**Product**
A sealed, cylindrical joint actuator module for robots: motor, gearing, position sensing and drive electronics in one body.

**Who needs it and why**
Builders of legged robots and light arms bolt it between a frame and a link. They want one finished, watertight unit instead of assembling and sealing their own.

**Volume**
- 1,500 a year

**Performance**
- 6 N m continuous, enough to hold 3 kg on a 200 mm lever; 14 N m for seconds
- 240 rpm at 6 N m on 48 V
- Endless rotation
- Lost motion at the output: 20 arcmin at most
- Output angle known at power-up, without a homing move
- Can be turned by hand without power
- Takes 300 N across the axis, 40 mm in front of the output face

**Size and mass**
- Body within 95 mm diameter and 60 mm length
- The cable entry may reach 60 mm from the axis, on one side only; nothing behind the body
- 800 g at most

**Fits to**
- Frame: 62 mm pilot bore, eight M3 screws on a 68 mm circle
- Link: six M4 screws and three 4 mm dowels, all on a 23 mm circle
- Harness: one 6 mm cable with two supply cores and a CAN pair

**Supply**
- 24 to 48 V from the robot's battery, 360 W at most

**Environment**
- IP67: mud, rain and short immersion
- -20 to 40 °C; full continuous torque in still air at 25 °C

**Service**
- Lubricant can be renewed without disturbing the output's bearing

**Maker**
We machine and assemble in house. Suppliers cover castings, forgings, mouldings, sheet work, stampings, gears, heat treatment, grinding, plating, springs, magnets, windings and circuit boards.

## Design

**What the joint must carry**

- Holding: 3 kg × 9.81 × 0.2 m = 5.9 N m, so 6 N m is a continuous duty and heat decides the motor.
- Tilt: the output bearing's middle lies 10.2 mm behind the output face. 300 N × 50.2 mm = 15.1 N m.
- Water: only one moving gap may reach the outside.

**Fitting motor and gears into 60 mm**

1. **One planetary stage, 7.5:1.** Driven direct, this motor would need 6.8 times the current and make 46 times the heat: about 740 W instead of 16. Growing from 84 to 95 mm doesn't close that gap. A strain wave gear of 50:1 would multiply the rotor's inertia at the output 44 times compared with 7.5:1, which spoils turning by hand.

2. **Gears inside the rotor.** The magnets are 13 mm long and surround the gears. Set end to end, the module would grow by about that length, from 51.7 to 65 mm.

3. **Stator outside, rotor inside.** An outer rotor gives more torque radius, but puts air between the winding and the can. Through a 1 mm air ring of 73 mm diameter and 13 mm length (12 K/W), 16 W would cost about 190 K, so the heat would have to take the long way through the stator's mount. Here the stator sits directly in the finned wall. Seven grooves, 2.7 mm deep, enlarge the surface.

**Torque from current**

4. **36 slots, 42 poles.** Many poles keep the iron thin: 1 mm in the rotor's yoke and 1.4 mm behind the slots.
   - With 5.7 mWb a phase, 1.5 × 21 × 0.0057 = 0.18 N m per ampere of crest.
   - Rated torque asks 0.88 N m of the rotor with losses: 4.9 A. Peak asks about 2.07 N m: 11.5 A.
   - Copper heat is 3 × 3.5² × 0.37 = 13.6 W cold, 16 W warm.
   - At 1,800 rpm the winding makes 22.6 V. With its resistance and inductance it needs about 26 V of the bridge's 48/√3 = 27.7 V.

5. **Stator shrunk and bonded.** The seat is 0.09 mm tight. Aluminium outgrows steel, so a rise of about 100 K removes all of that, and tolerances remove some sooner. Two lands therefore centre the stack, and retaining compound in a 5 mm groove between them holds it.

**Gears that share the load**

6. **Sun 12, planets 33, ring 78 teeth, module 0.5.** At 14 N m each sun mesh carries 14/7.5/3/0.003 = 207 N. On a 7 mm face that is roughly 180 MPa in the tooth root, with a form factor of 3. Sun and planets are case-hardened 16MnCr5. The sun's 5 mm journals lie under its tooth roots, so the hob runs out freely.

7. **Carrier and output flange in one piece of stainless 420.** A bolted carrier would add a joint in the torque path. Each 4 mm planet pin carries 14/3/0.01125 = 415 N. As a central load on an 8.2 mm span that bends it to 135 MPa. Both cheeks support the pins, and their holes are reamed in line.

8. **One crossed roller bearing, 30 × 41 × 5.** Two 4 mm ball bearings 10 mm apart would take 14 mm, bring the module to about 61 mm, and each see 1,500 N from the tilt. The crossed rollers see 300 + 2 × 15,060/34.7 = 1,170 N against a static 3,000 N. A nut clamps the inner ring; the outer ring is bonded in the ring gear and shut in by the housing.

**Keeping water out**

9. **Stationary seals and one lip.** The lip seal runs on the flange's hardened 30 mm track, groove outward, so water presses the lip on. O-rings seal band and cover. The rear screws lie outside both rings. Front screws get sealant; mounting and output holes are blind.

10. **Cable from the side of the rear band.** The 11 mm gland hexagon is wider than the 10.5 mm band, so housing and cover have small flats for it.

**Knowing the angle, and wiring it**

11. **Two encoders.** The rotor's magnet faces a chip under the drive board and gives the fine angle. At 7.5:1 one reading fits output angles 24° apart. Two Hall sensors at a ring magnet on the output are good to about 3° and pick the right one.

12. **No lead crosses a moving joint.** Sensor leads run in channels behind the stator. Phase leads rise past the board's flat to a 13 A plug; the signal leads have keyed plugs. A soft pad takes the bridge's heat into a 2.2 mm shelf in the band.

**Making, at 1,500 a year**

- Housing, band, cover (6061-T6): turned and milled, anodised. At this volume no casting tool is needed, and the seal faces are machined anyway.
- Output flange: turned, milled, hardened at the seal track, ground, passivated.
- Ring gear (42CrMo4, tempered to 30 HRC): turned, broached, ground at its seats. The teeth run as cut, because a quench would warp its 1.9 mm wall.
- Sun and planets: hobbed, case hardened, ground.
- Bearing nut, gear cap, rotor hub and yoke: turned.
- Laminations and thrust washers: stamped. Retainer: laser cut. Thermal pad: die cut.
- Boards: etched and reflowed.
- Bought: bearings, needle cages, pins, dowels, magnets, winding, thermistor, seals, gland, cable, connectors, screws, hot-surface sign.

**Assembly**

1. Glue the sensor boards into the housing. Warm it to 130 °C and drop in the wound stator, wet with compound.
2. Build the reducer: ring magnet, nose bearing, output bearing, nut, planets, pins, ring gear, grease, cap.
3. Lower it through the stator. Its 53.95 mm flange passes the 54.8 mm bore. Fit front screws and lip seal.
4. Lower the rotor on a jig. The gear cap guides it before the magnets reach the stator. Drive the retainer's three screws through the hub's windows.
5. Glue the sign into the cover's recess. Fit band, pad, board, plugs and cover.

For service, the rotor lifts out again and grease goes in through the carrier's bore. The bonded stator and output bearing are not field parts.

**Check against the brief**

- Body 84 × 51.7 mm, of 95 × 60 allowed: met. Cable entry 54.4 mm from the axis, of 60, on one side only: met. Nothing behind the body: met, as the rear screws' heads and the sign are sunk in the cover.
- Mass: my aim was 600 g; the pieces add up to an estimated 690 g. Under 800 g, to be weighed.
- 6 N m, 14 N m and 240 rpm: calculated, to be tested; heat limits how long 6 N m at 240 rpm can last (see below). Voltage margin at full speed is only about 6%: the bridge's losses and the magnets' spread have to be set against it before the winding is ordered, and if they use it up, the coils need fewer turns.
- 300 N at 40 mm: met by calculation. Bearing factor 2.6; the tilt adds about 150 N to the worst front screw and 90 N to the worst mounting screw.
- Lost motion: 0.028/11.25 = 0.00249 rad, or 8.6 arcmin, from the teeth; 11.6 with typical needle play and 14.7 with the most, of 20 allowed. To be tested.
- Endless rotation: met, with no stop and no lead across a moving joint.
- Interfaces: met, with a 62 mm pilot and eight M3 on 68 mm; six M4 and three 4 mm dowels on 23 mm; one 6 mm cable with two supply cores and a CAN pair.
- Angle at power-up: met by calculation, 3° of error against half of 24°; sensor accuracy to be tested.
- Turning by hand: to be tested. The price is that an unpowered joint sags, since there is no brake. Letting the load sink slowly instead of dropping is missed: whenever power goes or a fault switches the bridge off, the drive must short the motor's phases by itself, and the model has no means for that. Before release, a circuit that closes this short without supply, the sinking speed and the drag felt by hand have to be worked out.
- Supply: at peak torque and 170 rpm the rotor takes 2.07 N m × 133.5 rad/s = 276 W, and the cold copper 73 W. Warm copper brings that to the limit, and the drive holds the input to 7.5 A, 360 W. Met by calculation. At 24 V the speed halves.
- IP67 and -20 °C: to be tested.
- Heat: holding 6 N m, at 2.5 K/W, the can settles near 68 °C in still air at 25 °C, too hot to touch. To be tested. The rear cover therefore carries a hot-surface sign, a yellow triangle of 25 mm sides set flush in a 0.2 mm recess, and the manual must say to let the can cool before anyone handles it; a guard round the fins would hold mud and eat into the 12 K left below 80 °C, where the controller cuts torque. It reads that on its board, so the board's rise over the can has still to be worked out and taken off the 12 K before release. Turning at 240 rpm, gears and seal add 0.88 × 188.5 - 6 × 25.1 = 15 W, and the can would pass 80 °C: continuous torque at full speed is missed without a frame to cool it. Question to the buyer, to be answered before release: may this duty count on a metal frame, or how long must it last without one? At 40 °C without a frame to cool it, the can would pass 80 °C and the controller cuts torque. The brief asks for full continuous torque at 25 °C; the torque left at 40 °C is still to be calculated for the data sheet.
- Lubricant service: met, but the can has to be opened and leak-tested again, and the encoder offset set anew, because the sun may mesh at another tooth.

design.py (build123d, millimetres) builds the pieces and their assembly, and ends with product, the parts list, where each made piece names the folder of its shop programs. Its other words: bodies: what moves as one, the first standing still; joins: how the copies of a body hold; joints: a tree, each at 0 in the pose drawn; couples: gears, screws, belts and cables; cables: drawn only; order: each copy with the way it comes from, and how far; show: about six seconds of the product at work; stands: false if it is held, hung or bolted down; mounted: what a wall, door or bench holds; part_of: the larger machine; in_place: wound, tied or threaded where it sits; yearly: how many are made in a year; spec: the ratings, loads, sizes and flows of such a product; drives: what moves each axis; tools: tool points with their payload; tolerances: datums, sizes and fits that matter, by piece. Part 1 of 2:

FILE: design.py
"""Sealed planetary joint actuator: brushless motor, 7.5:1 stage inside its rotor, two encoders and the drive in one finned can."""

import math

from build123d import *


# Every round piece has z along the axis, toward the rear. A "station" is a depth behind the mounting face.
# An outline is a list of corners (radius, z), with "C" and a chamfer or "R" and a radius where they have one.

# ---- The can
BODY_R = 42
HOUSING_L, BAND_L, COVER_L = 34.5, 10.5, 5
PILOT_R, PILOT_H = 31, 1.2
NOSE_R = 1.5
GROOVES, GROOVE_FIRST, GROOVE_PITCH, GROOVE_W, FIN_EDGE = 7, 3, 3.6, 1.8, 0.15
GROOVE_DEPTH = 2.7
FINE_SEAM, COVER_SEAM = 0.15, 0.4
LEAD_IN = 0.3
SLIP = 0.025  # off the radius of a spigot that is pushed in by hand
TIGHT = 0.01  # off the radius of a pressed seat
BOND = 0.03  # glue line
NIP = 0.003  # on or off the radius of a ground bearing seat
PLAY = 0.01  # on the radius of a close seat that slides together
SHRINK = 0.045  # off the radius of the stator's seat, which takes it at 130 C and centres it

# ---- Threads: ISO metric coarse; pitch, and clearance hole
PITCH = {2: 0.4, 2.5: 0.45, 3: 0.5, 4: 0.7}
CLEAR = {2: 2.2, 2.5: 2.7, 3: 3.4}
POINT = math.tan(math.radians(20))  # height of a 140 degree drill point over its radius
RUN_OUT = 2  # pitches drilled beyond a blind thread
REAM_STOCK, REAM_ROOM = 0.2, 0.6

# ---- Mounting face
RIBS = 8
MOUNT_R, MOUNT_M, MOUNT_MOUTH = 34, 3, 3.4
MOUNT_DEPTH = 5
SCREW_R, SCREW_M, SEAT_MOUTH = 24.5, 3, 8.6
SCREW_HEAD_D, SCREW_RIM, SCREW_KEY = 6, 0.2, 2  # DIN 7991
SCREW_L = 10
SCREW_STATION = -PILOT_H + (SEAT_MOUTH - SCREW_HEAD_D) / 2 - SCREW_RIM
SEAL_R, SEAL_W, SEAL_SUNK, SEAL_GRIP = 18.5, 4, 0.2, 0.1  # rotary shaft seal 30 x 37 x 4
SEAL_STATION = SEAL_SUNK - PILOT_H

# ---- Output face
FLANGE_R, FLANGE_PROUD, FLANGE_EDGE = 15, 1.7, 0.4
OUTPUT_TURN = -6.5
OUTPUT_HOLE_R = 11.5
OUTPUT_THREADS, OUTPUT_M, OUTPUT_MOUTH = 6, 4, 5
OUTPUT_DEPTH = 7
OUTPUT_DOWEL_D, OUTPUT_DOWEL_MOUTH = 4, 4.4  # H7, for ISO 8734 pins
OUTPUT_DOWEL_DEPTH = 6
POCKET_R0, POCKET_R1, POCKET_ANGLE, POCKET_CORNER, POCKET_DEPTH, POCKET_EDGE = 6.8, 13, 30, 1, 2.5, 0.2
CENTRE_R, CENTRE_DEPTH = 4, 2

# ---- Gears
MODULE, PRESSURE_ANGLE = 0.5, 20
SUN_TEETH, PLANET_TEETH, PLANETS = 12, 33, 3
RING_TEETH = SUN_TEETH + 2 * PLANET_TEETH
RATIO = 1 + RING_TEETH / SUN_TEETH
SHIFT = 0.4  # plus on the sun, minus on planets and ring
BACKLASH = 0.014  # off each tooth: with the needles' play, under 12 minutes of arc at the output
ORBIT_R = MODULE * (SUN_TEETH + PLANET_TEETH) / 2
SUN_TIP_R = MODULE * (SUN_TEETH / 2 + 1 + SHIFT)
PLANET_TIP_R = MODULE * (PLANET_TEETH / 2 + 1 - SHIFT)
RING_TIP_R = MODULE * (RING_TEETH / 2 - 0.75 - SHIFT)
RING_ROOT_R = MODULE * (RING_TEETH / 2 + 1.25 - SHIFT)
PLANET_W, PLANET_PLAY = 7, 0.2
PIN_D, PIN_L, PIN_SUNK = 4, 17.8, 0.1  # needle roller DIN 5402, 3.998 to 4.000
PIN_SEAT_D = PIN_D - 2 * TIGHT
CAGE_D, CAGE_W, NEEDLES = 7, 6.8, 7  # needle cage K4x7x7
PLANET_BORE_D = CAGE_D + 0.01  # G6: the needles have 0.005 to 0.02 of play
WASHER_D, WASHER_BORE, WASHER_T = 9, 4.1, 0.5

# ---- Bearings: bore, outside and width, then the radii of the inner and outer ring's shoulders
OUTPUT_BEARING = (30, 41, 5, 16.5, 18.3)  # RAU3005
ROTOR_BEARING = (5, 13, 4, 3.8, 5.6)  # 695: it locates the rotor
NOSE_BEARING = (5, 11, 5, 3.45, 4.8)  # 685: the sun's nose floats in it
INNER_SEAT_R = OUTPUT_BEARING[0] / 2 - NIP  # h5: the nut holds the ring, and no press takes up the rollers' play

# ---- Stations of the reducer
RING_STATION = 6
NUT_STATION, NUT_W = RING_STATION + OUTPUT_BEARING[2], 2.5
SUN_STATION = NUT_STATION + NUT_W
WINDOW_STATION, WINDOW_H = SUN_STATION + LEAD_IN, PLANET_W + PLANET_PLAY + 2 * WASHER_T
WINDOW_END, CHEEK_T = WINDOW_STATION + WINDOW_H, 5
CARRIER_END = WINDOW_END + CHEEK_T
ROTOR_BEARING_STATION = CARRIER_END - ROTOR_BEARING[2]
NOSE_BEARING_STATION = SUN_STATION - 0.5 - NOSE_BEARING[2]
RING_END = 24

# ---- Inside of the front housing
SEAL_STOP_R = 18
FLOOR_STATION, RECESS_R, RECESS_W = 7.5, 38, 2.5
BORE_R, STATOR_STOP_R, SEAT_END, SEAT_RAMP = 36.5, 35.4, 24, 1
WEB_STATION, WEB_CORNER, WEB_END = 1.5, 4.2, 34.8
WEB_POCKET = [(20.5, 4.7), (WEB_END, 10.6)]  # radius and half width at each end
SENSOR_ANGLES, DOWEL_ANGLE = (157.5, 202.5), 337.5
SENSOR_POCKET, SENSOR_FLOOR, SOLDER_POCKET = [(14, 2.6), (WEB_END, 11.2)], 3.6, [(26, 7), (WEB_END, 10.6)]
CHANNEL_D, CHANNEL_FROM, CHANNEL_TO = 12, 6, 26.3
RING_DOWEL_R, RING_DOWEL_D, RING_DOWEL_L = 24.2, 3, 6
BAND_DOWEL_R, BAND_DOWEL_ANGLE, BAND_DOWEL_D, BAND_DOWEL_L = 39.2, 90, 2.5, 6
DOWEL_ROOM = 0.1  # the spigots centre; the dowels only clock
REAR_SCREWS, REAR_R, REAR_FIRST, REAR_M, REAR_L, REAR_DEPTH = 8, 38.8, 22.5, 2.5, 18, 6

# ---- Carrier: one piece with the output flange, so that every seat and pin hole is cut in line
COLLAR_R, COLLAR_W = 16.5, 1
RING_MAGNET_R, RING_MAGNET_W = 17.5, 1.5
NUT_M, NUT_PITCH, NUT_R, THREAD_RELIEF_W = 30, 0.5, 17.5, 1
NUT_NOTCHES, NUT_NOTCH_D, NUT_NOTCH_AT = 4, 3, 18
CARRIER_R, SUN_ROOM_R, RELIEF_R, RELIEF_STATION, HOLLOW_R, HOLLOW_W = 14.6, 5.7, 4.8, 2, 7.8, 5
WINDOW_W, WINDOW_CORNER, WINDOW_FLOOR = 19.2, 2.1, 2.8
RETAINER_R, RETAINER_BORE_R, RETAINER_T, RETAINER_SCREW_R, RETAINER_M, RETAINER_SCREW_L = 13.5, 5.3, 1, 8.7, 2, 5

# ---- Ring gear and its cap
RING_FLANGE_R, RING_FLANGE_W, RING_R = 27, 3, 21.8
SCALLOP_R, SCALLOP_AT = 14, 37
CAP_SPIGOT_L, CAP_RIM_W, CAP_WEB_T, CAP_BORE_R, CAP_GAP = 1.8, 1.5, 0.8, 19.5, 0.4
CAP_GRIP = 0.04  # on the radius of its spigot: aluminium in steel, which must stay tight in the cold
CAP_GUIDE = 0.25  # round the cap in the rotor's bore: it leads the rotor in 2 mm before the magnets reach the stator, and keeps them off it

# ---- Motor: the stator sits in the finned barrel, and the rotor runs between it and the ring gear
SLOTS, POLES = 36, 42
LAMINATIONS, LAMINATION_T = 34, 0.35
STACK = LAMINATIONS * LAMINATION_T
STATOR_STATION = 11.2
GLUE_GROOVE_W = 2 * RECESS_W
GLUE_GROOVE_STATION = STATOR_STATION + (STACK - GLUE_GROOVE_W) / 2
STATOR_BORE_R, STATOR_SHOE_R, STATOR_ROOT_R, STATOR_R = 27.4, 28.2, 35, 36.4
TOOTH_W, SLOT_MOUTH, SLOT_CORNER = 2, 1.6, 0.3
END_TURN = 2
LINK_R, LINK_Z, LINK_W, LINK_H = 31.5, STACK + 1.5, 1.8, 1.3
AIR_GAP, MAGNET_L = 0.4, 13
ROTOR_STATION = STATOR_STATION + (STACK - MAGNET_L) / 2
YOKE_BORE_R, YOKE_R, YOKE_STEP, YOKE_L = 24.5, 25.5, 0.2, 18.5
HUB_SPIGOT_L, HUB_RIM_R, HUB_WEB_Z, HUB_WEB_T = 3, 23.2, 4.6, 2
HUB_STATION = ROTOR_STATION + YOKE_L - HUB_SPIGOT_L
HUB_BOSS_R, HUB_SEAT_L, HUB_END = 5, 4.2, 37.3
KNURL_BORE_D, KNURL_GRIP, KNURL_L = 4.6, 0.03, 3.6
HUB_WINDOW_D, HUB_WINDOW_R, JIG_M, JIG_R = 15, 14, 3, 17
ENCODER_MAGNET_D, ENCODER_MAGNET_H = 6, 2

# ---- Inside of the rear band and the cover
BAND_BORE_R, BAND_SPIGOT_L, BAND_PILOT_HOLE_R = 34.6, 3.3, 12
BAND_RELIEF_R, BAND_RELIEF_FROM, BAND_RELIEF_TO = 36.5, 5, 9
ORING_BORE, ORING_CORD, ORING_GLAND, ORING_GROOVE_W = 71, 1, 0.78, 1.5
ORING_Z = -1.65
SHELF_Z, LUG_TOP, SHELF_EDGE, SHELF_CORNER = 1.5, 4.5, 12.5, 4.2
LUGS, LUG_AT, LUG_FIRST, LUG_R, BOARD_M, BOARD_SCREW_L = 4, 31.3, 45, 3, 2, 4
PAD_W, PAD_H, PAD_T, PAD_CORNER, PAD_Y, PAD_SQUEEZE = 34, 13, 1, 2, 20, 0.2
GLAND_M, GLAND_PITCH, GLAND_THREAD_L, GLAND_HEX, GLAND_L = 8, 1, 6, 11, 13
GLAND_FLAT, HEX_ROOM_W, HEX_ROOM_DEPTH = 0.6, 1.5, 0.8
GLAND_RING_BORE, GLAND_PORT_L = 7, 1.4
GLAND_PORT_D = GLAND_RING_BORE + 2 * 0.8 * ORING_CORD
COVER_WALL, COVER_SPIGOT_L, COVER_RECESS_R = 1.2, 1, 33.4
REAR_HEAD_D, REAR_HEAD_DEPTH = 4.8, 2.7
SIGN_R, SIGN_CORNER, SIGN_T, SIGN_SEAT_R = 14.4, 1.5, 0.2, 15  # the sign lies flush, so that nothing stands behind the body
COVER_STATION = HOUSING_L + BAND_L
CABLE_D = 6
CABLE_STATION = HOUSING_L + BAND_L / 2

# ---- Boards
BOARD_R, BOARD_FLAT, BOARD_T = 34, 30.5, 1.6
BOARD_STATION = HOUSING_L + LUG_TOP
BOARD_TOP = BOARD_STATION + BOARD_T
SENSOR_CHIP_R, SENSOR_T = 20.3, 0.8
SENSOR_OUTLINE = [(-2.2, 4.1), (6.7, 7.8), (14.3, 4)]  # from the chip outward, and half width
SENSOR_PADS_X, SENSOR_PAD_PITCH, SENSOR_PAD_D = 8, 1.27, 0.65
# Sockets on the drive board: ways, the middle of the mouth, and the angle that the mouth faces
CABLE_SOCKET, PHASE_SOCKET = (4, (19.5, -7.5), 180), (3, (-19.5, 2.5), 0)
SENSOR_SOCKET, HEAT_SOCKET = (6, (-23, 14.3), 180), (2, (-23, -15.5), 180)
# What lands on each way from pin 1 on: the board's net, and the core's colour and diameter
CABLE_CORES = [("CANH", "yellow", 0.8), ("CANL", "green", 0.8), ("GND", "black", 1.5), ("SUPPLY", "red", 1.5)]
PHASE_LEADS = [("PHASE_U", "red", 1.6), ("PHASE_V", "yellow", 1.6), ("PHASE_W", "blue", 1.6)]
# Molex Micro-Fit and JST SH, measured back from the mouth
POWER_PITCH, POWER_L, POWER_H, POWER_PIN_X, POWER_PEG_X, POWER_PLUG_L = 3, 9.9, 4.4, 8.92, 4.6, 7.7
POWER_PEGS = {3: [0], 4: [-2.35, 2.35]}
SIGNAL_PITCH, SIGNAL_L, SIGNAL_H, SIGNAL_PLUG_L = 1, 4.25, 2.9, 2

# ---- Outlines of the turned pieces
HOUSING_OUTSIDE = [(PILOT_R, -PILOT_H, "C", 0.2), (PILOT_R, 0), (BODY_R, 0, "R", NOSE_R), (BODY_R, HOUSING_L, "C", FINE_SEAM)]
STATOR_SEAT_R = STATOR_R - SHRINK
HOUSING_BORE = [(BORE_R, HOUSING_L, "C", 0.5), (BORE_R, SEAT_END + SEAT_RAMP), (STATOR_SEAT_R, SEAT_END), (STATOR_SEAT_R, STATOR_STATION),
                (STATOR_STOP_R, STATOR_STATION), (STATOR_STOP_R, FLOOR_STATION), (RING_FLANGE_R, FLOOR_STATION, "C", LEAD_IN),
                (RING_FLANGE_R, RING_STATION), (SEAL_STOP_R, RING_STATION, "C", 0.2)]
HOUSING_SEAL_SEAT = [(SEAL_STOP_R, SEAL_STATION + SEAL_W), (SEAL_R, SEAL_STATION + SEAL_W), (SEAL_R, -PILOT_H, "C", 0.2)]

BAND_FRONT = [(BORE_R - SLIP, -BAND_SPIGOT_L, "C", LEAD_IN), (BORE_R - SLIP, 0), (BODY_R, 0, "C", FINE_SEAM)]
BAND_REAR = [(BODY_R, BAND_L, "C", FINE_SEAM), (BAND_BORE_R, BAND_L, "C", LEAD_IN), (BAND_BORE_R, LUG_TOP), (BAND_PILOT_HOLE_R, LUG_TOP)]
BAND_HOLLOW = [(BAND_PILOT_HOLE_R, SHELF_Z), (BAND_BORE_R, SHELF_Z), (BAND_BORE_R, -BAND_SPIGOT_L, "C", LEAD_IN)]

COVER_OUTSIDE = [(BAND_BORE_R - SLIP, -COVER_SPIGOT_L, "C", LEAD_IN), (BAND_BORE_R - SLIP, 0), (BODY_R, 0, "C", COVER_SEAM), (BODY_R, COVER_L, "C", LEAD_IN)]
COVER_INSIDE = [(0, COVER_L - COVER_WALL), (COVER_RECESS_R, COVER_L - COVER_WALL, "R", 1), (COVER_RECESS_R, -COVER_SPIGOT_L)]

# The output flange's origin is the middle of its outer face.
COLLAR_Z, NUT_Z, WINDOW_Z, FLANGE_L = (FLANGE_PROUD + station for station in (RING_STATION, NUT_STATION, WINDOW_STATION, CARRIER_END))
THREAD_RELIEF_Z = NUT_Z - THREAD_RELIEF_W / 2
ROTOR_SEAT_R, ROTOR_SEAT_Z = ROTOR_BEARING[1] / 2 + PLAY, FLANGE_PROUD + ROTOR_BEARING_STATION
NOSE_SEAT_R, NOSE_SEAT_Z, RELIEF_Z = NOSE_BEARING[1] / 2 - NIP, FLANGE_PROUD + NOSE_BEARING_STATION, FLANGE_PROUD + RELIEF_STATION
FLANGE_TRACK = [(FLANGE_R, 0, "C", FLANGE_EDGE), (FLANGE_R, COLLAR_Z - COLLAR_W), (COLLAR_R, COLLAR_Z - COLLAR_W)]
FLANGE_SEAT = [(COLLAR_R, COLLAR_Z), (INNER_SEAT_R, COLLAR_Z), (INNER_SEAT_R, THREAD_RELIEF_Z)]
FLANGE_RELIEF = [(CARRIER_R, THREAD_RELIEF_Z), (CARRIER_R, THREAD_RELIEF_Z + THREAD_RELIEF_W)]
FLANGE_THREAD = [(NUT_M / 2, THREAD_RELIEF_Z + THREAD_RELIEF_W), (NUT_M / 2, WINDOW_Z - 0.4), (CARRIER_R, WINDOW_Z), (CARRIER_R, FLANGE_L, "C", LEAD_IN)]
FLANGE_INSIDE = [(ROTOR_SEAT_R, FLANGE_L, "C", LEAD_IN), (ROTOR_SEAT_R, ROTOR_SEAT_Z), (SUN_ROOM_R, ROTOR_SEAT_Z), (SUN_ROOM_R, WINDOW_Z - 0.2),
                 (NOSE_SEAT_R, WINDOW_Z - 0.6), (NOSE_SEAT_R, NOSE_SEAT_Z), (RELIEF_R, NOSE_SEAT_Z), (RELIEF_R, RELIEF_Z), (0, RELIEF_Z)]
FLANGE_CENTRE = [(0, CENTRE_DEPTH), (CENTRE_R, CENTRE_DEPTH), (CENTRE_R, 0, "C", POCKET_EDGE)]

NUT_OUTLINE = [(NUT_R, 0, "C", 0.2), (NUT_R, NUT_W), (NUT_M / 2, NUT_W), (NUT_M / 2, 0)]

RING_L, RING_SEAT_R = RING_END - RING_STATION, OUTPUT_BEARING[1] / 2 + PLAY
RING_TEETH_FROM, RING_TEETH_TO = OUTPUT_BEARING[2], WINDOW_END - RING_STATION
RING_OUTSIDE = [(RING_FLANGE_R - SLIP, 0, "C", LEAD_IN), (RING_FLANGE_R - SLIP, RING_FLANGE_W, "C", 0.2), (RING_R, RING_FLANGE_W, "R", 0.5), (RING_R, RING_L, "C", 0.2)]
RING_INSIDE = [(RING_SEAT_R, RING_L, "C", LEAD_IN), (RING_SEAT_R, RING_TEETH_TO), (RING_TIP_R, RING_TEETH_TO),
               (RING_TIP_R, RING_TEETH_FROM), (RING_SEAT_R, RING_TEETH_FROM), (RING_SEAT_R, 0, "C", LEAD_IN)]

CAP_L, CAP_R, CAP_SPIGOT_R = CAP_SPIGOT_L + CAP_RIM_W, YOKE_BORE_R - CAP_GUIDE, RING_SEAT_R + CAP_GRIP
CAP_OUTSIDE = [(CAP_SPIGOT_R, 0, "C", LEAD_IN), (CAP_SPIGOT_R, CAP_SPIGOT_L), (CAP_R, CAP_SPIGOT_L), (CAP_R, CAP_L, "C", 0.5)]
CAP_INSIDE = [(CARRIER_R + CAP_GAP, CAP_L), (CARRIER_R + CAP_GAP, CAP_L - CAP_WEB_T), (CAP_BORE_R, CAP_L - CAP_WEB_T), (CAP_BORE_R, 0)]

# The sun shaft's origin is the front end of its teeth. Its journals lie under the teeth's roots, so that the hob runs out freely.
SUN_W, NOSE_Z = ROTOR_BEARING_STATION - SUN_STATION, NOSE_BEARING_STATION - SUN_STATION
SUN_NOSE_R, JOURNAL_R, KNURL_R = NOSE_BEARING[0] / 2 - PLAY, ROTOR_BEARING[0] / 2 + NIP, KNURL_BORE_D / 2 + KNURL_GRIP
KNURL_Z = SUN_W + ROTOR_BEARING[2] + HUB_SEAT_L
SUN_END = KNURL_Z + KNURL_L
SUN_FRONT = [(SUN_NOSE_R, NOSE_Z, "C", 0.5), (SUN_NOSE_R, 0), (SUN_TIP_R, 0, "C", 0.4)]
SUN_REAR = [(SUN_TIP_R, SUN_W), (JOURNAL_R, SUN_W), (JOURNAL_R, KNURL_Z - 0.5), (KNURL_R, KNURL_Z), (KNURL_R, SUN_END, "C", LEAD_IN)]

# The hub is centred by a plain press on the journal, and driven by the knurl behind it.
HUB_BORE_R, HUB_NOSE_Z, HUB_L, HUB_BACK = ROTOR_BEARING[0] / 2 - TIGHT, CARRIER_END - HUB_STATION, HUB_END - HUB_STATION, HUB_WEB_Z + HUB_WEB_T
HUB_R = YOKE_R + YOKE_STEP
HUB_RIM = [(YOKE_BORE_R - BOND, 0, "C", LEAD_IN), (YOKE_BORE_R - BOND, HUB_SPIGOT_L), (HUB_R, HUB_SPIGOT_L)]
HUB_REAR = [(HUB_R, HUB_BACK, "C", 1.5), (HUB_BOSS_R, HUB_BACK, "R", 1), (HUB_BOSS_R, HUB_L, "C", LEAD_IN)]
HUB_BORE = [(KNURL_BORE_D / 2, HUB_L), (KNURL_BORE_D / 2, HUB_NOSE_Z + HUB_SEAT_L), (HUB_BORE_R, HUB_NOSE_Z + HUB_SEAT_L), (HUB_BORE_R, HUB_NOSE_Z, "C", LEAD_IN)]
HUB_HOLLOW = [(HUB_BOSS_R, HUB_NOSE_Z), (HUB_BOSS_R, HUB_WEB_Z), (HUB_RIM_R, HUB_WEB_Z), (HUB_RIM_R, 0)]
MAGNET_POCKET_D = ENCODER_MAGNET_D + 0.1

YOKE_OUTSIDE = [(YOKE_R, 0, "C", 0.2), (YOKE_R, MAGNET_L), (HUB_R, MAGNET_L), (HUB_R, YOKE_L, "C", 0.2)]
YOKE_INSIDE = [(YOKE_BORE_R, YOKE_L, "C", LEAD_IN), (YOKE_BORE_R, 0, "C", 0.4)]

UP = (Align.CENTER, Align.CENTER, Align.MIN)
BEHIND = (Align.MAX, Align.CENTER, Align.MIN)
BEFORE = (Align.MIN, Align.CENTER, Align.MIN)
FROM_REAR = Rot(180, 0, 0)


# ---- Sketches and cutters that several pieces share

def polar(radius, angle):
    return radius * math.cos(math.radians(angle)), radius * math.sin(math.radians(angle))


def circle_of(radius, count, first=0):
    return [polar(radius, first + 360 * k / count) for k in range(count)]


def section(corners):
    """Half the section of a round piece, in the XZ plane."""
    with BuildSketch(Plane.XZ) as half:
        Polygon(*[corner[:2] for corner in corners], align=None)
        for r, z, kind, size in (corner for corner in corners if len(corner) > 2):
            (chamfer if kind == "C" else fillet)(half.vertices().sort_by_distance((r, z, 0))[0], size)
    return half.sketch


def ring_section(inner, outer, z0, z1):
    return section([(inner, z0), (outer, z0), (outer, z1), (inner, z1)])


def hole(d, depth, mouth=None, pilot=None, beyond=0):
    """A hole along +z, with a 90 degree mouth; a pilot drill may run on beyond it and leave its point."""
    top = [(mouth / 2, 0), (d / 2, (mouth - d) / 2)] if mouth else [(d / 2, 0)]
    end = [(pilot / 2, depth), (pilot / 2, depth + beyond), (0, depth + beyond + POINT * pilot / 2)] if pilot else [(0, depth)]
    with BuildPart() as cutter:
        revolve(section([(0, 0), *top, (d / 2, depth), *end]))
    return cutter.part


def tapped(m, depth, mouth=None):
    return hole(m, depth, mouth or m + 0.4, m - PITCH[m], RUN_OUT * PITCH[m])


def reamed(d, depth, mouth=None):
    return hole(d, depth, mouth or d + 0.4, round(d - REAM_STOCK, 1), REAM_ROOM)


def drill(cutter, places, z=0, from_rear=False):
    with Locations([Pos(x, y, z) * (FROM_REAR if from_rear else Rot()) for x, y in places]):
        add(cutter, mode=Mode.SUBTRACT)


def flank(teeth, shift, thinned, root, tip):
    """Radius and half angle of an involute tooth, from root to tip."""
    alpha, pitch = math.radians(PRESSURE_ANGLE), MODULE * teeth / 2
    base = pitch * math.cos(alpha)
    at_base = (math.pi / 2 + 2 * shift * math.tan(alpha)) / teeth - thinned / 2 / pitch + math.tan(alpha) - alpha
    low, high = (math.sqrt(max((r / base) ** 2 - 1, 0)) for r in (root, tip))
    rolls = [low + (high - low) * math.sqrt(k / 4) for k in range(5)]
    return [(base * math.hypot(1, roll), math.degrees(at_base - roll + math.atan(roll))) for roll in rolls]


def gear(teeth, shift, thinned, root, tip):
    """The outline of a spur gear, with a tooth on +x."""
    side, step = flank(teeth, shift, thinned, root, tip), 360 / teeth
    (start, foot), (_, land) = side[0], side[-1]
    with BuildLine() as tooth:
        for way in (-1, 1):
            Spline([polar(r, way * a) for r, a in side])
            if start > root + 1e-6:
                Line(polar(root, way * foot), polar(start, way * foot))
        ThreePointArc(polar(tip, -land), (tip, 0), polar(tip, land))
        ThreePointArc(polar(root, foot), polar(root, step / 2), polar(root, step - foot))
    with BuildSketch() as outline:
        make_face([edge.rotate(Axis.Z, k * step) for k in range(teeth) for edge in tooth.edges()])
    return outline.sketch


def spur_gear(teeth, shift):
    return gear(teeth, shift, BACKLASH, MODULE * (teeth / 2 - 1.25 + shift), MODULE * (teeth / 2 + 1 + shift))


def mirrored(half):
    return [(x, -y) for x, y in half] + half[::-1]


def web_pocket(half):
    """A pocket between two ribs of the front wall, along +x."""
    with BuildSketch() as pocket:
        Polygon(*mirrored(half), align=None)
        fillet(pocket.vertices().group_by(Axis.X)[-1] if half is SENSOR_POCKET else pocket.vertices(), WEB_CORNER)
    return pocket.sketch


def output_pocket():
    with BuildSketch() as pocket:
        Circle(POCKET_R1)
        Circle(POCKET_R0, mode=Mode.SUBTRACT)
        Polygon((0, 0), polar(FLANGE_R, -POCKET_ANGLE / 2), polar(FLANGE_R, POCKET_ANGLE / 2), align=None, mode=Mode.INTERSECT)
        fillet(pocket.vertices(), POCKET_CORNER)
    return pocket.sketch


def band_room(below=None):
    """The bore of the rear band less the board's four lugs, which blend into the wall; only as far as y = below, if that is given."""
    blend_at, reach = BAND_BORE_R - SHELF_CORNER, LUG_R + SHELF_CORNER
    spread = math.degrees(math.acos((blend_at ** 2 + LUG_AT ** 2 - reach ** 2) / (2 * blend_at * LUG_AT)))
    with BuildSketch() as lug:
        Polygon((LUG_AT, 0), polar(blend_at, -spread), polar(BODY_R, -spread), polar(BODY_R, spread), polar(blend_at, spread), align=None)
        with Locations(polar(blend_at, -spread), polar(blend_at, spread)):
            Circle(SHELF_CORNER, mode=Mode.SUBTRACT)
        with Locations((LUG_AT, 0)):
            Circle(LUG_R)
    with BuildSketch() as room:
        Circle(BAND_BORE_R)
        with PolarLocations(0, LUGS, LUG_FIRST):
            add(lug.sketch, mode=Mode.SUBTRACT)
        if below:
            with Locations((0, below + BODY_R / 2)):
                Rectangle(2 * BODY_R, BODY_R, mode=Mode.SUBTRACT)
            fillet(room.vertices().group_by(Axis.Y)[-1], SHELF_CORNER)
    return room.sketch


def stator_slot():
    """The slot between two teeth, along +x, as far as just inside the stator's bore."""
    wall = [Vector(x, -TOOTH_W / 2).rotate(Axis.Z, 180 / SLOTS) for x in (STATOR_ROOT_R, STATOR_SHOE_R)]
    return mirrored([(v.X, v.Y) for v in wall] + [(STATOR_SHOE_R - 0.3, SLOT_MOUTH / 2), (STATOR_BORE_R - 0.5, SLOT_MOUTH / 2)])


def planet_window():
    """A planet's window in the carrier, seen along +x."""
    with BuildSketch(Plane.YZ.offset(WINDOW_FLOOR)) as window:
        with Locations((0, WINDOW_Z + WINDOW_H / 2)):
            RectangleRounded(WINDOW_W, WINDOW_H, WINDOW_CORNER)
    return window.sketch


def hexagon_room(z):
    """A flat beside the band, for the corners of the gland's hexagon"""
    with Locations((BODY_R - HEX_ROOM_DEPTH, 0, z)):
        Box(2 * HEX_ROOM_DEPTH, BODY_R, HEX_ROOM_W, align=BEFORE, mode=Mode.SUBTRACT)


MOUNT_HOLES, SCREW_HOLES = circle_of(MOUNT_R, RIBS), circle_of(SCREW_R, RIBS)
REAR_HOLES, LUG_HOLES = circle_of(REAR_R, REAR_SCREWS, REAR_FIRST), circle_of(LUG_AT, LUGS, LUG_FIRST)
OUTPUT_HOLES = circle_of(OUTPUT_HOLE_R, OUTPUT_THREADS, 180 / OUTPUT_THREADS)
OUTPUT_DOWEL_HOLES, RETAINER_HOLES, HUB_WINDOW_CENTRES = (circle_of(r, PLANETS, 180 / PLANETS) for r in (OUTPUT_HOLE_R, RETAINER_SCREW_R, HUB_WINDOW_R))
PIN_HOLES, JIG_HOLES, NOTCH_CENTRES = circle_of(ORBIT_R, PLANETS), circle_of(JIG_R, PLANETS), circle_of(NUT_NOTCH_AT, NUT_NOTCHES)
PLANET_ANGLES = [360 * k / PLANETS for k in range(PLANETS)]
RING_DOWEL, BAND_DOWEL = polar(RING_DOWEL_R, DOWEL_ANGLE), polar(BAND_DOWEL_R, BAND_DOWEL_ANGLE)
BAY_ANGLES = [a for a in (360 * (k + 0.5) / RIBS for k in range(RIBS)) if a not in (*SENSOR_ANGLES, DOWEL_ANGLE)]
GROOVE_STATIONS = [GROOVE_FIRST + k * GROOVE_PITCH for k in range(GROOVES)]


def ways(count, pitch):
    return [(k - (count - 1) / 2) * pitch for k in range(count)]


def socket_place(socket):
    _, (x, y), facing = socket
    return Pos(x, y) * Rot(0, 0, facing)


def way_places(socket, x):
    """The ways of a power socket from pin 1 on, at x before its mouth."""
    return [tuple((socket_place(socket) * Pos(x, y)).position)[:2] for y in ways(socket[0], -POWER_PITCH)]


# ---- Pieces that are made

def make_front_housing():
    with BuildPart() as housing:
        revolve(section(HOUSING_OUTSIDE + HOUSING_BORE + HOUSING_SEAL_SEAT))
        side = [(BODY_R - GROOVE_DEPTH, GROOVE_W / 2), (BODY_R - FIN_EDGE, GROOVE_W / 2), (BODY_R + FIN_EDGE, GROOVE_W / 2 + 2 * FIN_EDGE)]
        for z in GROOVE_STATIONS:
            revolve(section([(r, z + GROOVE_W / 2 + half) for r, half in mirrored(side)]), mode=Mode.SUBTRACT)
        revolve(ring_section(STATOR_STOP_R, RECESS_R, FLOOR_STATION, FLOOR_STATION + RECESS_W), mode=Mode.SUBTRACT)
        # A shallow groove round the middle of the stator's seat keeps the glue line
        revolve(ring_section(STATOR_STOP_R, STATOR_R + BOND, GLUE_GROOVE_STATION, GLUE_GROOVE_STATION + GLUE_GROOVE_W), mode=Mode.SUBTRACT)
        drill(tapped(MOUNT_M, MOUNT_DEPTH, MOUNT_MOUTH), MOUNT_HOLES)
        drill(hole(CLEAR[SCREW_M], PILOT_H + RING_STATION, SEAT_MOUTH), SCREW_HOLES, -PILOT_H)
        # Pockets leave a rib under each screw; two open to the bore and hold the output's sensors
        with BuildSketch(Plane.XY.offset(WEB_STATION)):
            for angle in BAY_ANGLES:
                add(web_pocket(WEB_POCKET), rotation=angle)
            for angle in SENSOR_ANGLES:
                add(web_pocket(SOLDER_POCKET), rotation=angle)
        extrude(amount=FLOOR_STATION - WEB_STATION, mode=Mode.SUBTRACT)
        with BuildSketch(Plane.XY.offset(SENSOR_FLOOR)):
            for angle in SENSOR_ANGLES:
                add(web_pocket(SENSOR_POCKET), rotation=angle)
        extrude(amount=FLOOR_STATION - SENSOR_FLOOR, mode=Mode.SUBTRACT)
        # The sensors' leads pass behind the stator in these channels, which end short of the O-ring's seat
        drill(hole(CHANNEL_D, CHANNEL_TO - CHANNEL_FROM), [polar(RECESS_R - CHANNEL_D / 2, angle) for angle in SENSOR_ANGLES], CHANNEL_FROM)
        hexagon_room(HOUSING_L - HEX_ROOM_W)
        drill(tapped(REAR_M, REAR_DEPTH), REAR_HOLES, HOUSING_L, from_rear=True)
        drill(reamed(BAND_DOWEL_D - 2 * TIGHT, BAND_DOWEL_L / 2), [BAND_DOWEL], HOUSING_L, from_rear=True)
        drill(reamed(RING_DOWEL_D - 2 * TIGHT, RING_DOWEL_L / 2), [RING_DOWEL], RING_STATION, from_rear=True)
    return housing.part


def make_rear_band():
    with BuildPart() as band:
        revolve(section(BAND_FRONT + BAND_REAR + BAND_HOLLOW))
        revolve(ring_section(BORE_R - ORING_GLAND, BORE_R, ORING_Z - ORING_GROOVE_W / 2, ORING_Z + ORING_GROOVE_W / 2), mode=Mode.SUBTRACT)
        revolve(ring_section(BAND_BORE_R, BAND_RELIEF_R, BAND_RELIEF_FROM, BAND_RELIEF_TO), mode=Mode.SUBTRACT)
        # The floor is left as a shelf that cools the bridge, and as four lugs for the board
        extrude(Pos(Z=LUG_TOP) * band_room(), PAD_SQUEEZE - PAD_T, mode=Mode.SUBTRACT)
        extrude(Pos(Z=SHELF_Z) * band_room(SHELF_EDGE), LUG_TOP - SHELF_Z, mode=Mode.SUBTRACT)
        drill(hole(BOARD_M, LUG_TOP - SHELF_Z, BOARD_M + 0.4), LUG_HOLES, LUG_TOP, from_rear=True)
        drill(hole(CLEAR[REAR_M], BAND_L), REAR_HOLES)
        drill(hole(BAND_DOWEL_D + DOWEL_ROOM, BAND_L), [BAND_DOWEL])
        # The gland's hexagon seats on a flat, and its O-ring in a port before the M8 x 1 thread
        with Locations((BODY_R - GLAND_FLAT, 0, 0)):
            Box(2 * GLAND_FLAT, BODY_R, BAND_L, align=BEFORE, mode=Mode.SUBTRACT)
        with Locations(Pos(BODY_R - GLAND_FLAT, 0, BAND_L / 2) * Rot(0, -90, 0)):
            add(hole(GLAND_PORT_D, GLAND_PORT_L, GLAND_PORT_D + LEAD_IN), mode=Mode.SUBTRACT)
            Cylinder(GLAND_M / 2, BODY_R - BAND_BORE_R, align=UP, mode=Mode.SUBTRACT)
    return band.part


def make_rear_cover():
    with BuildPart() as cover:
        revolve(section(COVER_OUTSIDE + [(0, COVER_L)] + COVER_INSIDE))
        middle = (ORING_BORE + ORING_CORD) / 2
        revolve(ring_section(middle - ORING_GROOVE_W / 2, middle + ORING_GROOVE_W / 2, 0, ORING_GLAND), mode=Mode.SUBTRACT)
        drill(hole(CLEAR[REAR_M], COVER_L), REAR_HOLES)
        drill(hole(REAR_HEAD_D, REAR_HEAD_DEPTH), REAR_HOLES, COVER_L, from_rear=True)
        drill(hole(2 * SIGN_SEAT_R, SIGN_T), [(0, 0)], COVER_L, from_rear=True)
        hexagon_room(0)
    return cover.part


def make_output_flange():
    with BuildPart() as flange:
        revolve(section(FLANGE_TRACK + FLANGE_SEAT + FLANGE_RELIEF + FLANGE_THREAD + FLANGE_INSIDE + FLANGE_CENTRE))
        revolve(ring_section(RELIEF_R, HOLLOW_R, RELIEF_Z, RELIEF_Z + HOLLOW_W), mode=Mode.SUBTRACT)
        with BuildSketch():
            with PolarLocations(0, PLANETS):
                add(output_pocket())
        extrude(amount=POCKET_DEPTH, mode=Mode.SUBTRACT)
        face = flange.faces().sort_by(Axis.Z)[0]
        chamfer([edge for wire in face.inner_wires() if len(wire.edges()) > 1 for edge in wire.edges()], POCKET_EDGE)
        drill(tapped(OUTPUT_M, OUTPUT_DEPTH, OUTPUT_MOUTH), OUTPUT_HOLES)
        drill(reamed(OUTPUT_DOWEL_D, OUTPUT_DOWEL_DEPTH, OUTPUT_DOWEL_MOUTH), OUTPUT_DOWEL_HOLES)
        # The planets slide into three windows, and their pins go through the rear cheek
        for angle in PLANET_ANGLES:
            extrude(planet_window().rotate(Axis.Z, angle), COLLAR_R, mode=Mode.SUBTRACT)
        drill(reamed(PIN_SEAT_D, PIN_L + PIN_SUNK), PIN_HOLES, FLANGE_L, from_rear=True)
        drill(hole(RETAINER_M, CHEEK_T + 1, RETAINER_M + 0.4), RETAINER_HOLES, FLANGE_L, from_rear=True)
    return flange.part


def make_bearing_nut():
    with BuildPart() as nut:
        revolve(section(NUT_OUTLINE))
        drill(hole(NUT_NOTCH_D, NUT_W), NOTCH_CENTRES)
    return nut.part


def make_retainer():
    """It shuts in the rotor's bearing and the planets' pins."""
    with BuildPart() as plate:
        with BuildSketch():
            Circle(RETAINER_R)
            Circle(RETAINER_BORE_R, mode=Mode.SUBTRACT)
            with Locations(RETAINER_HOLES):
                Circle(CLEAR[RETAINER_M] / 2, mode=Mode.SUBTRACT)
        extrude(amount=RETAINER_T)
    return plate.part


def make_ring_gear():
    with BuildPart() as ring:
        revolve(section(RING_OUTSIDE + RING_INSIDE))
        spaces = gear(RING_TEETH, -SHIFT, -BACKLASH, RING_TIP_R - 0.1, RING_ROOT_R)
        extrude(Pos(Z=RING_TEETH_FROM) * spaces, RING_TEETH_TO - RING_TEETH_FROM, dir=(0, 0, 1), mode=Mode.SUBTRACT)
        drill(hole(2 * SCALLOP_R, RING_FLANGE_W), [polar(SCALLOP_AT, a) for a in (*BAY_ANGLES, *SENSOR_ANGLES)])
        drill(hole(SCREW_M, RING_FLANGE_W, SCREW_M + 0.4), SCREW_HOLES)
        drill(hole(RING_DOWEL_D + DOWEL_ROOM, RING_FLANGE_W, RING_DOWEL_D + 2 * LEAD_IN), [RING_DOWEL])
    return ring.part


def make_gear_cap():
    """It keeps the grease in the gear room, and guides the rotor in."""
    with BuildPart() as cap:
        revolve(section(CAP_OUTSIDE + CAP_INSIDE))
    return cap.part


def make_sun_shaft():
    with BuildPart() as sun:
        revolve(section([(0, NOSE_Z), *SUN_FRONT, *SUN_REAR, (0, SUN_END)]))
        with BuildSketch():
            Circle(2 * SUN_TIP_R)
            add(spur_gear(SUN_TEETH, SHIFT), mode=Mode.SUBTRACT)
        extrude(amount=SUN_W, dir=(0, 0, 1), mode=Mode.SUBTRACT)
    return sun.part


def make_planet():
    with BuildPart() as planet:
        extrude(spur_gear(PLANET_TEETH, -SHIFT), PLANET_W, dir=(0, 0, 1))
        drill(hole(PLANET_BORE_D, PLANET_W, CAGE_D + 0.4), [(0, 0)])
        drill(hole(PLANET_BORE_D, PLANET_W, CAGE_D + 0.4), [(0, 0)], PLANET_W, from_rear=True)
    return planet.part


def make_thrust_washer():
    with BuildPart() as washer:
        revolve(ring_section(WASHER_BORE / 2, WASHER_D / 2, 0, WASHER_T))
    return washer.part


def make_lamination():
    with BuildSketch() as slot:
        Polygon(*stator_slot(), align=None)
        fillet(slot.vertices().sort_by(Axis.X)[-4:], SLOT_CORNER)
    with BuildPart() as lamination:
        with BuildSketch():
            Circle(STATOR_R)
            Circle(STATOR_BORE_R, mode=Mode.SUBTRACT)
            with PolarLocations(0, SLOTS, 180 / SLOTS):
                add(slot.sketch, mode=Mode.SUBTRACT)
        extrude(amount=LAMINATION_T)
    return lamination.part


def make_rotor_hub():
    with BuildPart() as hub:
        revolve(section(HUB_RIM + HUB_REAR + HUB_BORE + HUB_HOLLOW))
        drill(hole(MAGNET_POCKET_D, ENCODER_MAGNET_H), [(0, 0)], HUB_L, from_rear=True)
        # The retainer's screws are driven through the windows; the threads take the jig that lowers and lifts the rotor
        drill(hole(HUB_WINDOW_D, HUB_WEB_T), HUB_WINDOW_CENTRES, HUB_WEB_Z)
        drill(hole(JIG_M, HUB_WEB_T, JIG_M + 0.4), JIG_HOLES, HUB_BACK, from_rear=True)
    return hub.part


def make_rotor_yoke():
    with BuildPart() as yoke:
        revolve(section(YOKE_OUTSIDE + YOKE_INSIDE))
    return yoke.part


def make_thermal_pad():
    with BuildPart() as pad:
        with BuildSketch():
            RectangleRounded(PAD_W, PAD_H, PAD_CORNER)
        extrude(amount=PAD_T)
    return pad.part


def make_drive_board():
    with BuildPart() as board:
        with BuildSketch():
            Circle(BOARD_R)
            Rectangle(2 * BOARD_FLAT, 2 * BODY_R, mode=Mode.INTERSECT)
            with Locations(LUG_HOLES):
                Circle(CLEAR[BOARD_M] / 2, mode=Mode.SUBTRACT)
            for socket in (CABLE_SOCKET, PHASE_SOCKET):
                with Locations(socket_place(socket)):
                    with Locations([(-POWER_PIN_X, y) for y in ways(socket[0], POWER_PITCH)]):
                        Circle(0.51, mode=Mode.SUBTRACT)
                    with Locations([(-POWER_PEG_X, y) for y in POWER_PEGS[socket[0]]]):
                        Circle(1.5, mode=Mode.SUBTRACT)
        extrude(amount=BOARD_T)
    return board.part


def make_sensor_board():
    with BuildPart() as board:
        with BuildSketch():
            Polygon(*mirrored(SENSOR_OUTLINE), align=None)
            with Locations([(SENSOR_PADS_X, y) for y in ways(3, SENSOR_PAD_PITCH)]):
                Circle(SENSOR_PAD_D / 2, mode=Mode.SUBTRACT)
        extrude(amount=SENSOR_T)
    return board.part


# ---- Pieces that are bought

def make_lip_seal():
    """Its groove faces outward, so that water presses the lip on."""
    lip, groove, outside = FLANGE_R - SEAL_GRIP, SEAL_R - 1.5, SEAL_R + SEAL_GRIP
    with BuildPart() as seal:
        revolve(section([(outside, 0, "C", 0.25), (outside, SEAL_W, "C", LEAD_IN), (FLANGE_R + 0.5, SEAL_W), (FLANGE_R + 0.5, 2), (lip, 0.9), (FLANGE_R + 0.3, 0.3),
                         (groove - 0.5, 0.3), (groove - 0.5, 2.8), (groove, 2.8), (groove, 0, "C", 0.1)]))
    return seal.part


def hex_socket(across, depth, z):
    with BuildSketch(Plane.XY.offset(z)) as key:
        RegularPolygon(across / 2, 6, major_radius=False)
    extrude(key.sketch, -depth, mode=Mode.SUBTRACT)


def make_front_screw():
    head, shank = SCREW_HEAD_D / 2, SCREW_M / 2
    with BuildPart() as screw:
        revolve(section([(0, 0), (head, 0), (head, -SCREW_RIM), (shank, shank - head - SCREW_RIM), (shank, -SCREW_L, "C", 0.3), (0, -SCREW_L)]))
        hex_socket(SCREW_KEY, 1.3, 0)
    return screw.part


def make_cap_screw(m, length):
    head, key = {2: (3.8, 1.5), 2.5: (4.5, 2), 3: (5.5, 2.5)}[m]  # ISO 4762
    with BuildPart() as screw:
        revolve(section([(0, m), (head / 2, m, "C", m / 10), (head / 2, 0), (m / 2, 0), (m / 2, -length, "C", 0.12 * m), (0, -length)]))
        hex_socket(key, 0.55 * m, m)
    return screw.part


def make_pin(d, length):
    with BuildPart() as pin:
        Cylinder(d / 2, length, align=UP)
        chamfer(pin.edges().filter_by(GeomType.CIRCLE), d / 10)
    return pin.part


def make_inner_ring(bearing):
    bore, _, width, shoulder, _ = bearing
    with BuildPart() as ring:
        revolve(section([(bore / 2, 0, "C", 0.25), (shoulder, 0), (shoulder, width), (bore / 2, width, "C", 0.25)]))
    return ring.part


def make_outer_ring(bearing):
    """With the balls and shields, or the rollers, which lie a little under its faces."""
    _, outside, width, inner, shoulder = bearing
    with BuildPart() as ring:
        revolve(section([(shoulder, 0), (outside / 2, 0, "C", 0.25), (outside / 2, width, "C", 0.25), (shoulder, width)]))
        revolve(ring_section(inner + 0.05, shoulder, 0.3, width - 0.3))
    return ring.part


def make_needle_cage():
    needle, orbit = (CAGE_D - PIN_D) / 4, (PLANET_BORE_D + PIN_D) / 4
    with BuildPart() as cage:
        revolve(ring_section(orbit - 0.45, orbit + 0.45, 0, CAGE_W))
        with Locations((0, 0, CAGE_W / 2)):
            with PolarLocations(orbit, NEEDLES):
                Cylinder(needle, CAGE_W - 2)
    return cage.part


def make_ring(inner, outer, width):
    with BuildPart() as ring:
        revolve(ring_section(inner, outer, 0, width))
    return ring.part


def make_winding():
    """A coil on every tooth, and the ring of links and the star point on their rear ends."""
    # The stack gets an insulating coat of epoxy before it is wound; coat and turns are drawn as one solid
    with BuildPart() as coil:
        for x, end in ((STATOR_SHOE_R + 0.3, END_TURN - 0.5), (STATOR_ROOT_R - 0.35, END_TURN)):
            half = x * math.tan(math.pi / SLOTS) - 0.1
            with BuildSketch(Plane.YZ.offset(x)):
                RectangleRounded(2 * half, STACK + 2 * end, 0.9 * end)
        loft()
        Box(2 * STATOR_R, TOOTH_W, STACK, mode=Mode.SUBTRACT)
    with BuildPart() as winding:
        revolve(ring_section(LINK_R - LINK_W / 2, LINK_R + LINK_W / 2, LINK_Z, LINK_Z + LINK_H))
        with Locations((0, 0, STACK / 2)):
            with PolarLocations(0, SLOTS):
                add(coil.part)
    return winding.part


def make_thermistor():
    with BuildPart() as bead:
        Box(1.6, 3, 1, align=UP)
    return bead.part


def make_rotor_magnet():
    """A tile of the magnet ring, a glue line short of its neighbours; its origin is on the motor's axis."""
    with BuildPart() as magnet:
        revolve(ring_section(YOKE_R + BOND, STATOR_BORE_R - AIR_GAP, 0, MAGNET_L), revolution_arc=360 / POLES - math.degrees(2 * BOND / YOKE_R))
    return magnet.part


def make_encoder_magnet():
    with BuildPart() as magnet:
        Cylinder(ENCODER_MAGNET_D / 2, ENCODER_MAGNET_H, align=UP)
        chamfer(magnet.edges().filter_by(GeomType.CIRCLE), 0.15)
    return magnet.part


def make_oring(bore):
    with BuildPart() as ring:
        Torus((bore + ORING_CORD) / 2, ORING_CORD / 2)
    return ring.part


def make_warning_sign():
    """The can gets too hot to touch. The sign's printed symbol isn't drawn."""
    with BuildPart() as sign:
        with BuildSketch() as triangle:
            Polygon(*circle_of(SIGN_R, 3, -90), align=None)
            fillet(triangle.vertices(), SIGN_CORNER)
        extrude(amount=SIGN_T)
    return sign.part


def make_gland():
    """The jacket is gripped and sealed in its body, and ends there; only the cores pass its thread."""
    # Body, cap nut and sleeve are drawn as one solid
    with BuildPart() as gland:
        revolve(section([(0, -GLAND_THREAD_L), (GLAND_M / 2, -GLAND_THREAD_L, "C", 0.4), (GLAND_M / 2, -GLAND_PORT_L), (GLAND_RING_BORE / 2, -GLAND_PORT_L),
                         (GLAND_RING_BORE / 2, 0), (5, 0), (5, 5), (5.3, 5), (5.3, GLAND_L, "R", 2), (0, GLAND_L)]))
        for z, height in ((0, 3.5), (5, 4.5)):
            with BuildSketch(Plane.XY.offset(z)):
                RegularPolygon(GLAND_HEX / 2, 6, major_radius=False, rotation=30)
            extrude(amount=height)
        Cylinder(2.75, 2 * GLAND_L, mode=Mode.SUBTRACT)
        Cylinder(CABLE_D / 2, GLAND_L, align=UP, mode=Mode.SUBTRACT)
    return gland.part


def keyed_nose(width, height, depth, z, mode):
    """The part of a plug that goes in; one corner is cut off as a key."""
    w, cut = width / 2, height / 3
    with BuildSketch(Plane.YZ) as nose:
        Polygon((-w, z), (w - cut, z), (w, z + cut), (w, z + height), (-w, z + height), align=None)
    extrude(nose.sketch, -depth, mode=mode)


def make_power_socket(count):
    with BuildPart() as socket:
        Box(POWER_L, count * POWER_PITCH + 3.6, POWER_H, align=BEHIND)
        keyed_nose(count * POWER_PITCH, 2.8, 6.3, 0.8, Mode.SUBTRACT)
        with BuildSketch(Plane.XZ):
            Polygon((-0.3, POWER_H), (-2.3, POWER_H + 0.7), (-2.3, POWER_H), align=None)
        extrude(amount=1, both=True)
        with Locations([(-POWER_PIN_X, y, -3) for y in ways(count, POWER_PITCH)]):
            Cylinder(0.45, 3, align=UP)
        with Locations([(-POWER_PEG_X, y, -3) for y in POWER_PEGS[count]]):
            Cylinder(1.45, 3, align=UP)
    return socket.part


def make_power_plug(count):
    with BuildPart() as plug:
        with Locations((0, 0, 0.2)):
            Box(POWER_PLUG_L, count * POWER_PITCH + 0.85, POWER_H - 0.4, align=BEFORE)
        keyed_nose(count * POWER_PITCH - 0.1, 2.7, 6.2, 0.85, Mode.ADD)
        with BuildSketch(Plane.XZ):
            with Locations((0, POWER_H)):
                Polygon((6, -0.2), (6, 1.6), (-4, 1.6), (-4, 0.8), (-3, 0.15), (-2.35, 0.15), (-2.35, 0.8), (4.5, 0.8), (4.5, -0.2), align=None)
        extrude(amount=1.5, both=True)
    return plug.part

def make_signal_socket(count):
    with BuildPart() as socket:
        Box(SIGNAL_L, count * SIGNAL_PITCH + 2, SIGNAL_H, align=BEHIND)
        keyed_nose(count * SIGNAL_PITCH + 0.8, 1.8, 3, 0.55, Mode.SUBTRACT)
    return socket.part


def make_signal_plug(count):
    with BuildPart() as plug:
        with Locations((0, 0, 0.2)):
            Box(SIGNAL_PLUG_L, count * SIGNAL_PITCH + 2, SIGNAL_H - 0.4, align=BEFORE)
        keyed_nose(count * SIGNAL_PITCH + 0.8 + 4 * TIGHT, 1.8 + 4 * TIGHT, 3, 0.55 - 2 * TIGHT, Mode.ADD)
    return plug.part


# ---- Places. The joint lies on its side, with the output toward -y and the cable toward +x.
LYING = Pos(0, 0, BODY_R) * Rot(-90, 0, 0)


def at(station, xy=(0, 0), turn=0):
    return LYING * Pos(*xy, station) * Rot(0, 0, turn)


def on_carrier(station, xy=(0, 0)):
    return at(0, turn=OUTPUT_TURN) * Pos(*xy, station)


def on_rotor(station):
    return at(station, turn=RATIO * OUTPUT_TURN)


def on_planet(station, k):
    angle = OUTPUT_TURN + PLANET_ANGLES[k]
    return at(station, polar(ORBIT_R, angle), angle * (1 - RING_TEETH / PLANET_TEETH))


def on_board(socket):
    return at(BOARD_TOP) * socket_place(socket)


def on_gland(x):
    return at(CABLE_STATION, (BODY_R - GLAND_FLAT + x, 0)) * Rot(0, 90, 0)


PLANET_STATION = WINDOW_STATION + WASHER_T + PLANET_PLAY / 2
LINK_END = STATOR_STATION + LINK_Z + LINK_H
THERMISTOR_AT = polar(LINK_R, 203)

if __name__ == "__main__":
    front_screw, rear_screw = make_front_screw(), make_cap_screw(REAR_M, REAR_L)
    retainer_screw, board_screw = make_cap_screw(RETAINER_M, RETAINER_SCREW_L), make_cap_screw(BOARD_M, BOARD_SCREW_L)
    planet, cage, pin, washer = make_planet(), make_needle_cage(), make_pin(PIN_D, PIN_L), make_thrust_washer()
    lamination, magnet, oring, sensor_board = make_lamination(), make_rotor_magnet(), make_oring(ORING_BORE), make_sensor_board()
    assembly = Compound(children=[
        at(0) * make_front_housing(),  # Front housing-1
        at(HOUSING_L) * make_rear_band(),  # Rear band-1
        at(COVER_STATION) * make_rear_cover(),  # Rear cover-1
        at(COVER_STATION + COVER_L - SIGN_T) * make_warning_sign(),  # Warning sign-1
        at(SEAL_STATION) * make_lip_seal(),  # Lip seal-1
        *[at(SCREW_STATION, xy) * FROM_REAR * front_screw for xy in SCREW_HOLES],  # Front screw
        *[at(COVER_STATION + COVER_L - REAR_HEAD_DEPTH, xy) * rear_screw for xy in REAR_HOLES],  # Rear screw
        *[at(z) * oring for z in (HOUSING_L + ORING_Z, COVER_STATION + ORING_GLAND / 2)],  # O-ring
        at(HOUSING_L - BAND_DOWEL_L / 2, BAND_DOWEL) * make_pin(BAND_DOWEL_D, BAND_DOWEL_L),  # Band dowel-1
        at(RING_STATION - RING_DOWEL_L / 2, RING_DOWEL) * make_pin(RING_DOWEL_D, RING_DOWEL_L),  # Ring dowel-1
        at(RING_STATION) * make_ring_gear(),  # Ring gear-1
        at(RING_END - CAP_SPIGOT_L) * make_gear_cap(),  # Gear cap-1
        at(RING_STATION) * make_outer_ring(OUTPUT_BEARING),  # Output bearing outer-1
        at(RING_STATION) * make_inner_ring(OUTPUT_BEARING),  # Output bearing inner-1
        on_carrier(-FLANGE_PROUD) * make_output_flange(),  # Output flange-1
        on_carrier(NUT_STATION) * make_bearing_nut(),  # Bearing nut-1
        on_carrier(RING_STATION - COLLAR_W - RING_MAGNET_W) * make_ring(FLANGE_R + BOND, RING_MAGNET_R, RING_MAGNET_W),  # Output magnet-1
        *[on_carrier(CARRIER_END - PIN_SUNK - PIN_L, xy) * pin for xy in PIN_HOLES],  # Planet pin
        *[on_carrier(z, xy) * washer for z in (WINDOW_STATION, WINDOW_END - WASHER_T) for xy in PIN_HOLES],  # Thrust washer
        *[on_planet(PLANET_STATION, k) * planet for k in range(PLANETS)],  # Planet
        *[on_planet(PLANET_STATION + (PLANET_W - CAGE_W) / 2, k) * cage for k in range(PLANETS)],  # Needle cage
        at(NOSE_BEARING_STATION) * make_outer_ring(NOSE_BEARING),  # Nose bearing outer-1
        at(NOSE_BEARING_STATION) * make_inner_ring(NOSE_BEARING),  # Nose bearing inner-1
        at(ROTOR_BEARING_STATION) * make_outer_ring(ROTOR_BEARING),  # Rotor bearing outer-1
        at(ROTOR_BEARING_STATION) * make_inner_ring(ROTOR_BEARING),  # Rotor bearing inner-1
        on_carrier(CARRIER_END) * make_retainer(),  # Retainer-1
        *[on_carrier(CARRIER_END + RETAINER_T, xy) * retainer_screw for xy in RETAINER_HOLES],  # Retainer screw
        on_rotor(SUN_STATION) * make_sun_shaft(),  # Sun shaft-1
        on_carrier(HUB_STATION) * make_rotor_hub(),  # Rotor hub-1
        on_rotor(ROTOR_STATION) * make_rotor_yoke(),  # Rotor yoke-1
        *[on_rotor(ROTOR_STATION) * Rot(Z=360 * k / POLES) * magnet for k in range(POLES)],  # Rotor magnet
        on_rotor(HUB_END - ENCODER_MAGNET_H) * make_encoder_magnet(),  # Encoder magnet-1
        *[at(STATOR_STATION + k * LAMINATION_T) * lamination for k in range(LAMINATIONS)],  # Lamination
        at(STATOR_STATION) * make_winding(),  # Winding-1
        at(LINK_END, THERMISTOR_AT) * make_thermistor(),  # Thermistor-1
        *[at(SENSOR_FLOOR, polar(SENSOR_CHIP_R, angle), angle) * sensor_board for angle in SENSOR_ANGLES],  # Sensor board
        at(BOARD_STATION + PAD_SQUEEZE - PAD_T, (0, PAD_Y)) * make_thermal_pad(),  # Thermal pad-1
        at(BOARD_STATION) * make_drive_board(),  # Drive board-1
        *[at(BOARD_TOP, xy) * board_screw for xy in LUG_HOLES],  # Board screw
        on_board(CABLE_SOCKET) * make_power_socket(CABLE_SOCKET[0]),  # Cable socket-1
        on_board(CABLE_SOCKET) * make_power_plug(CABLE_SOCKET[0]),  # Cable plug-1
        on_board(PHASE_SOCKET) * make_power_socket(PHASE_SOCKET[0]),  # Phase socket-1
        on_board(PHASE_SOCKET) * make_power_plug(PHASE_SOCKET[0]),  # Phase plug-1
        on_board(SENSOR_SOCKET) * make_signal_socket(SENSOR_SOCKET[0]),  # Sensor socket-1
        on_board(SENSOR_SOCKET) * make_signal_plug(SENSOR_SOCKET[0]),  # Sensor plug-1
        on_board(HEAT_SOCKET) * make_signal_socket(HEAT_SOCKET[0]),  # Thermistor socket-1
        on_board(HEAT_SOCKET) * make_signal_plug(HEAT_SOCKET[0]),  # Thermistor plug-1
        on_gland(0) * make_gland(),  # Cable gland-1
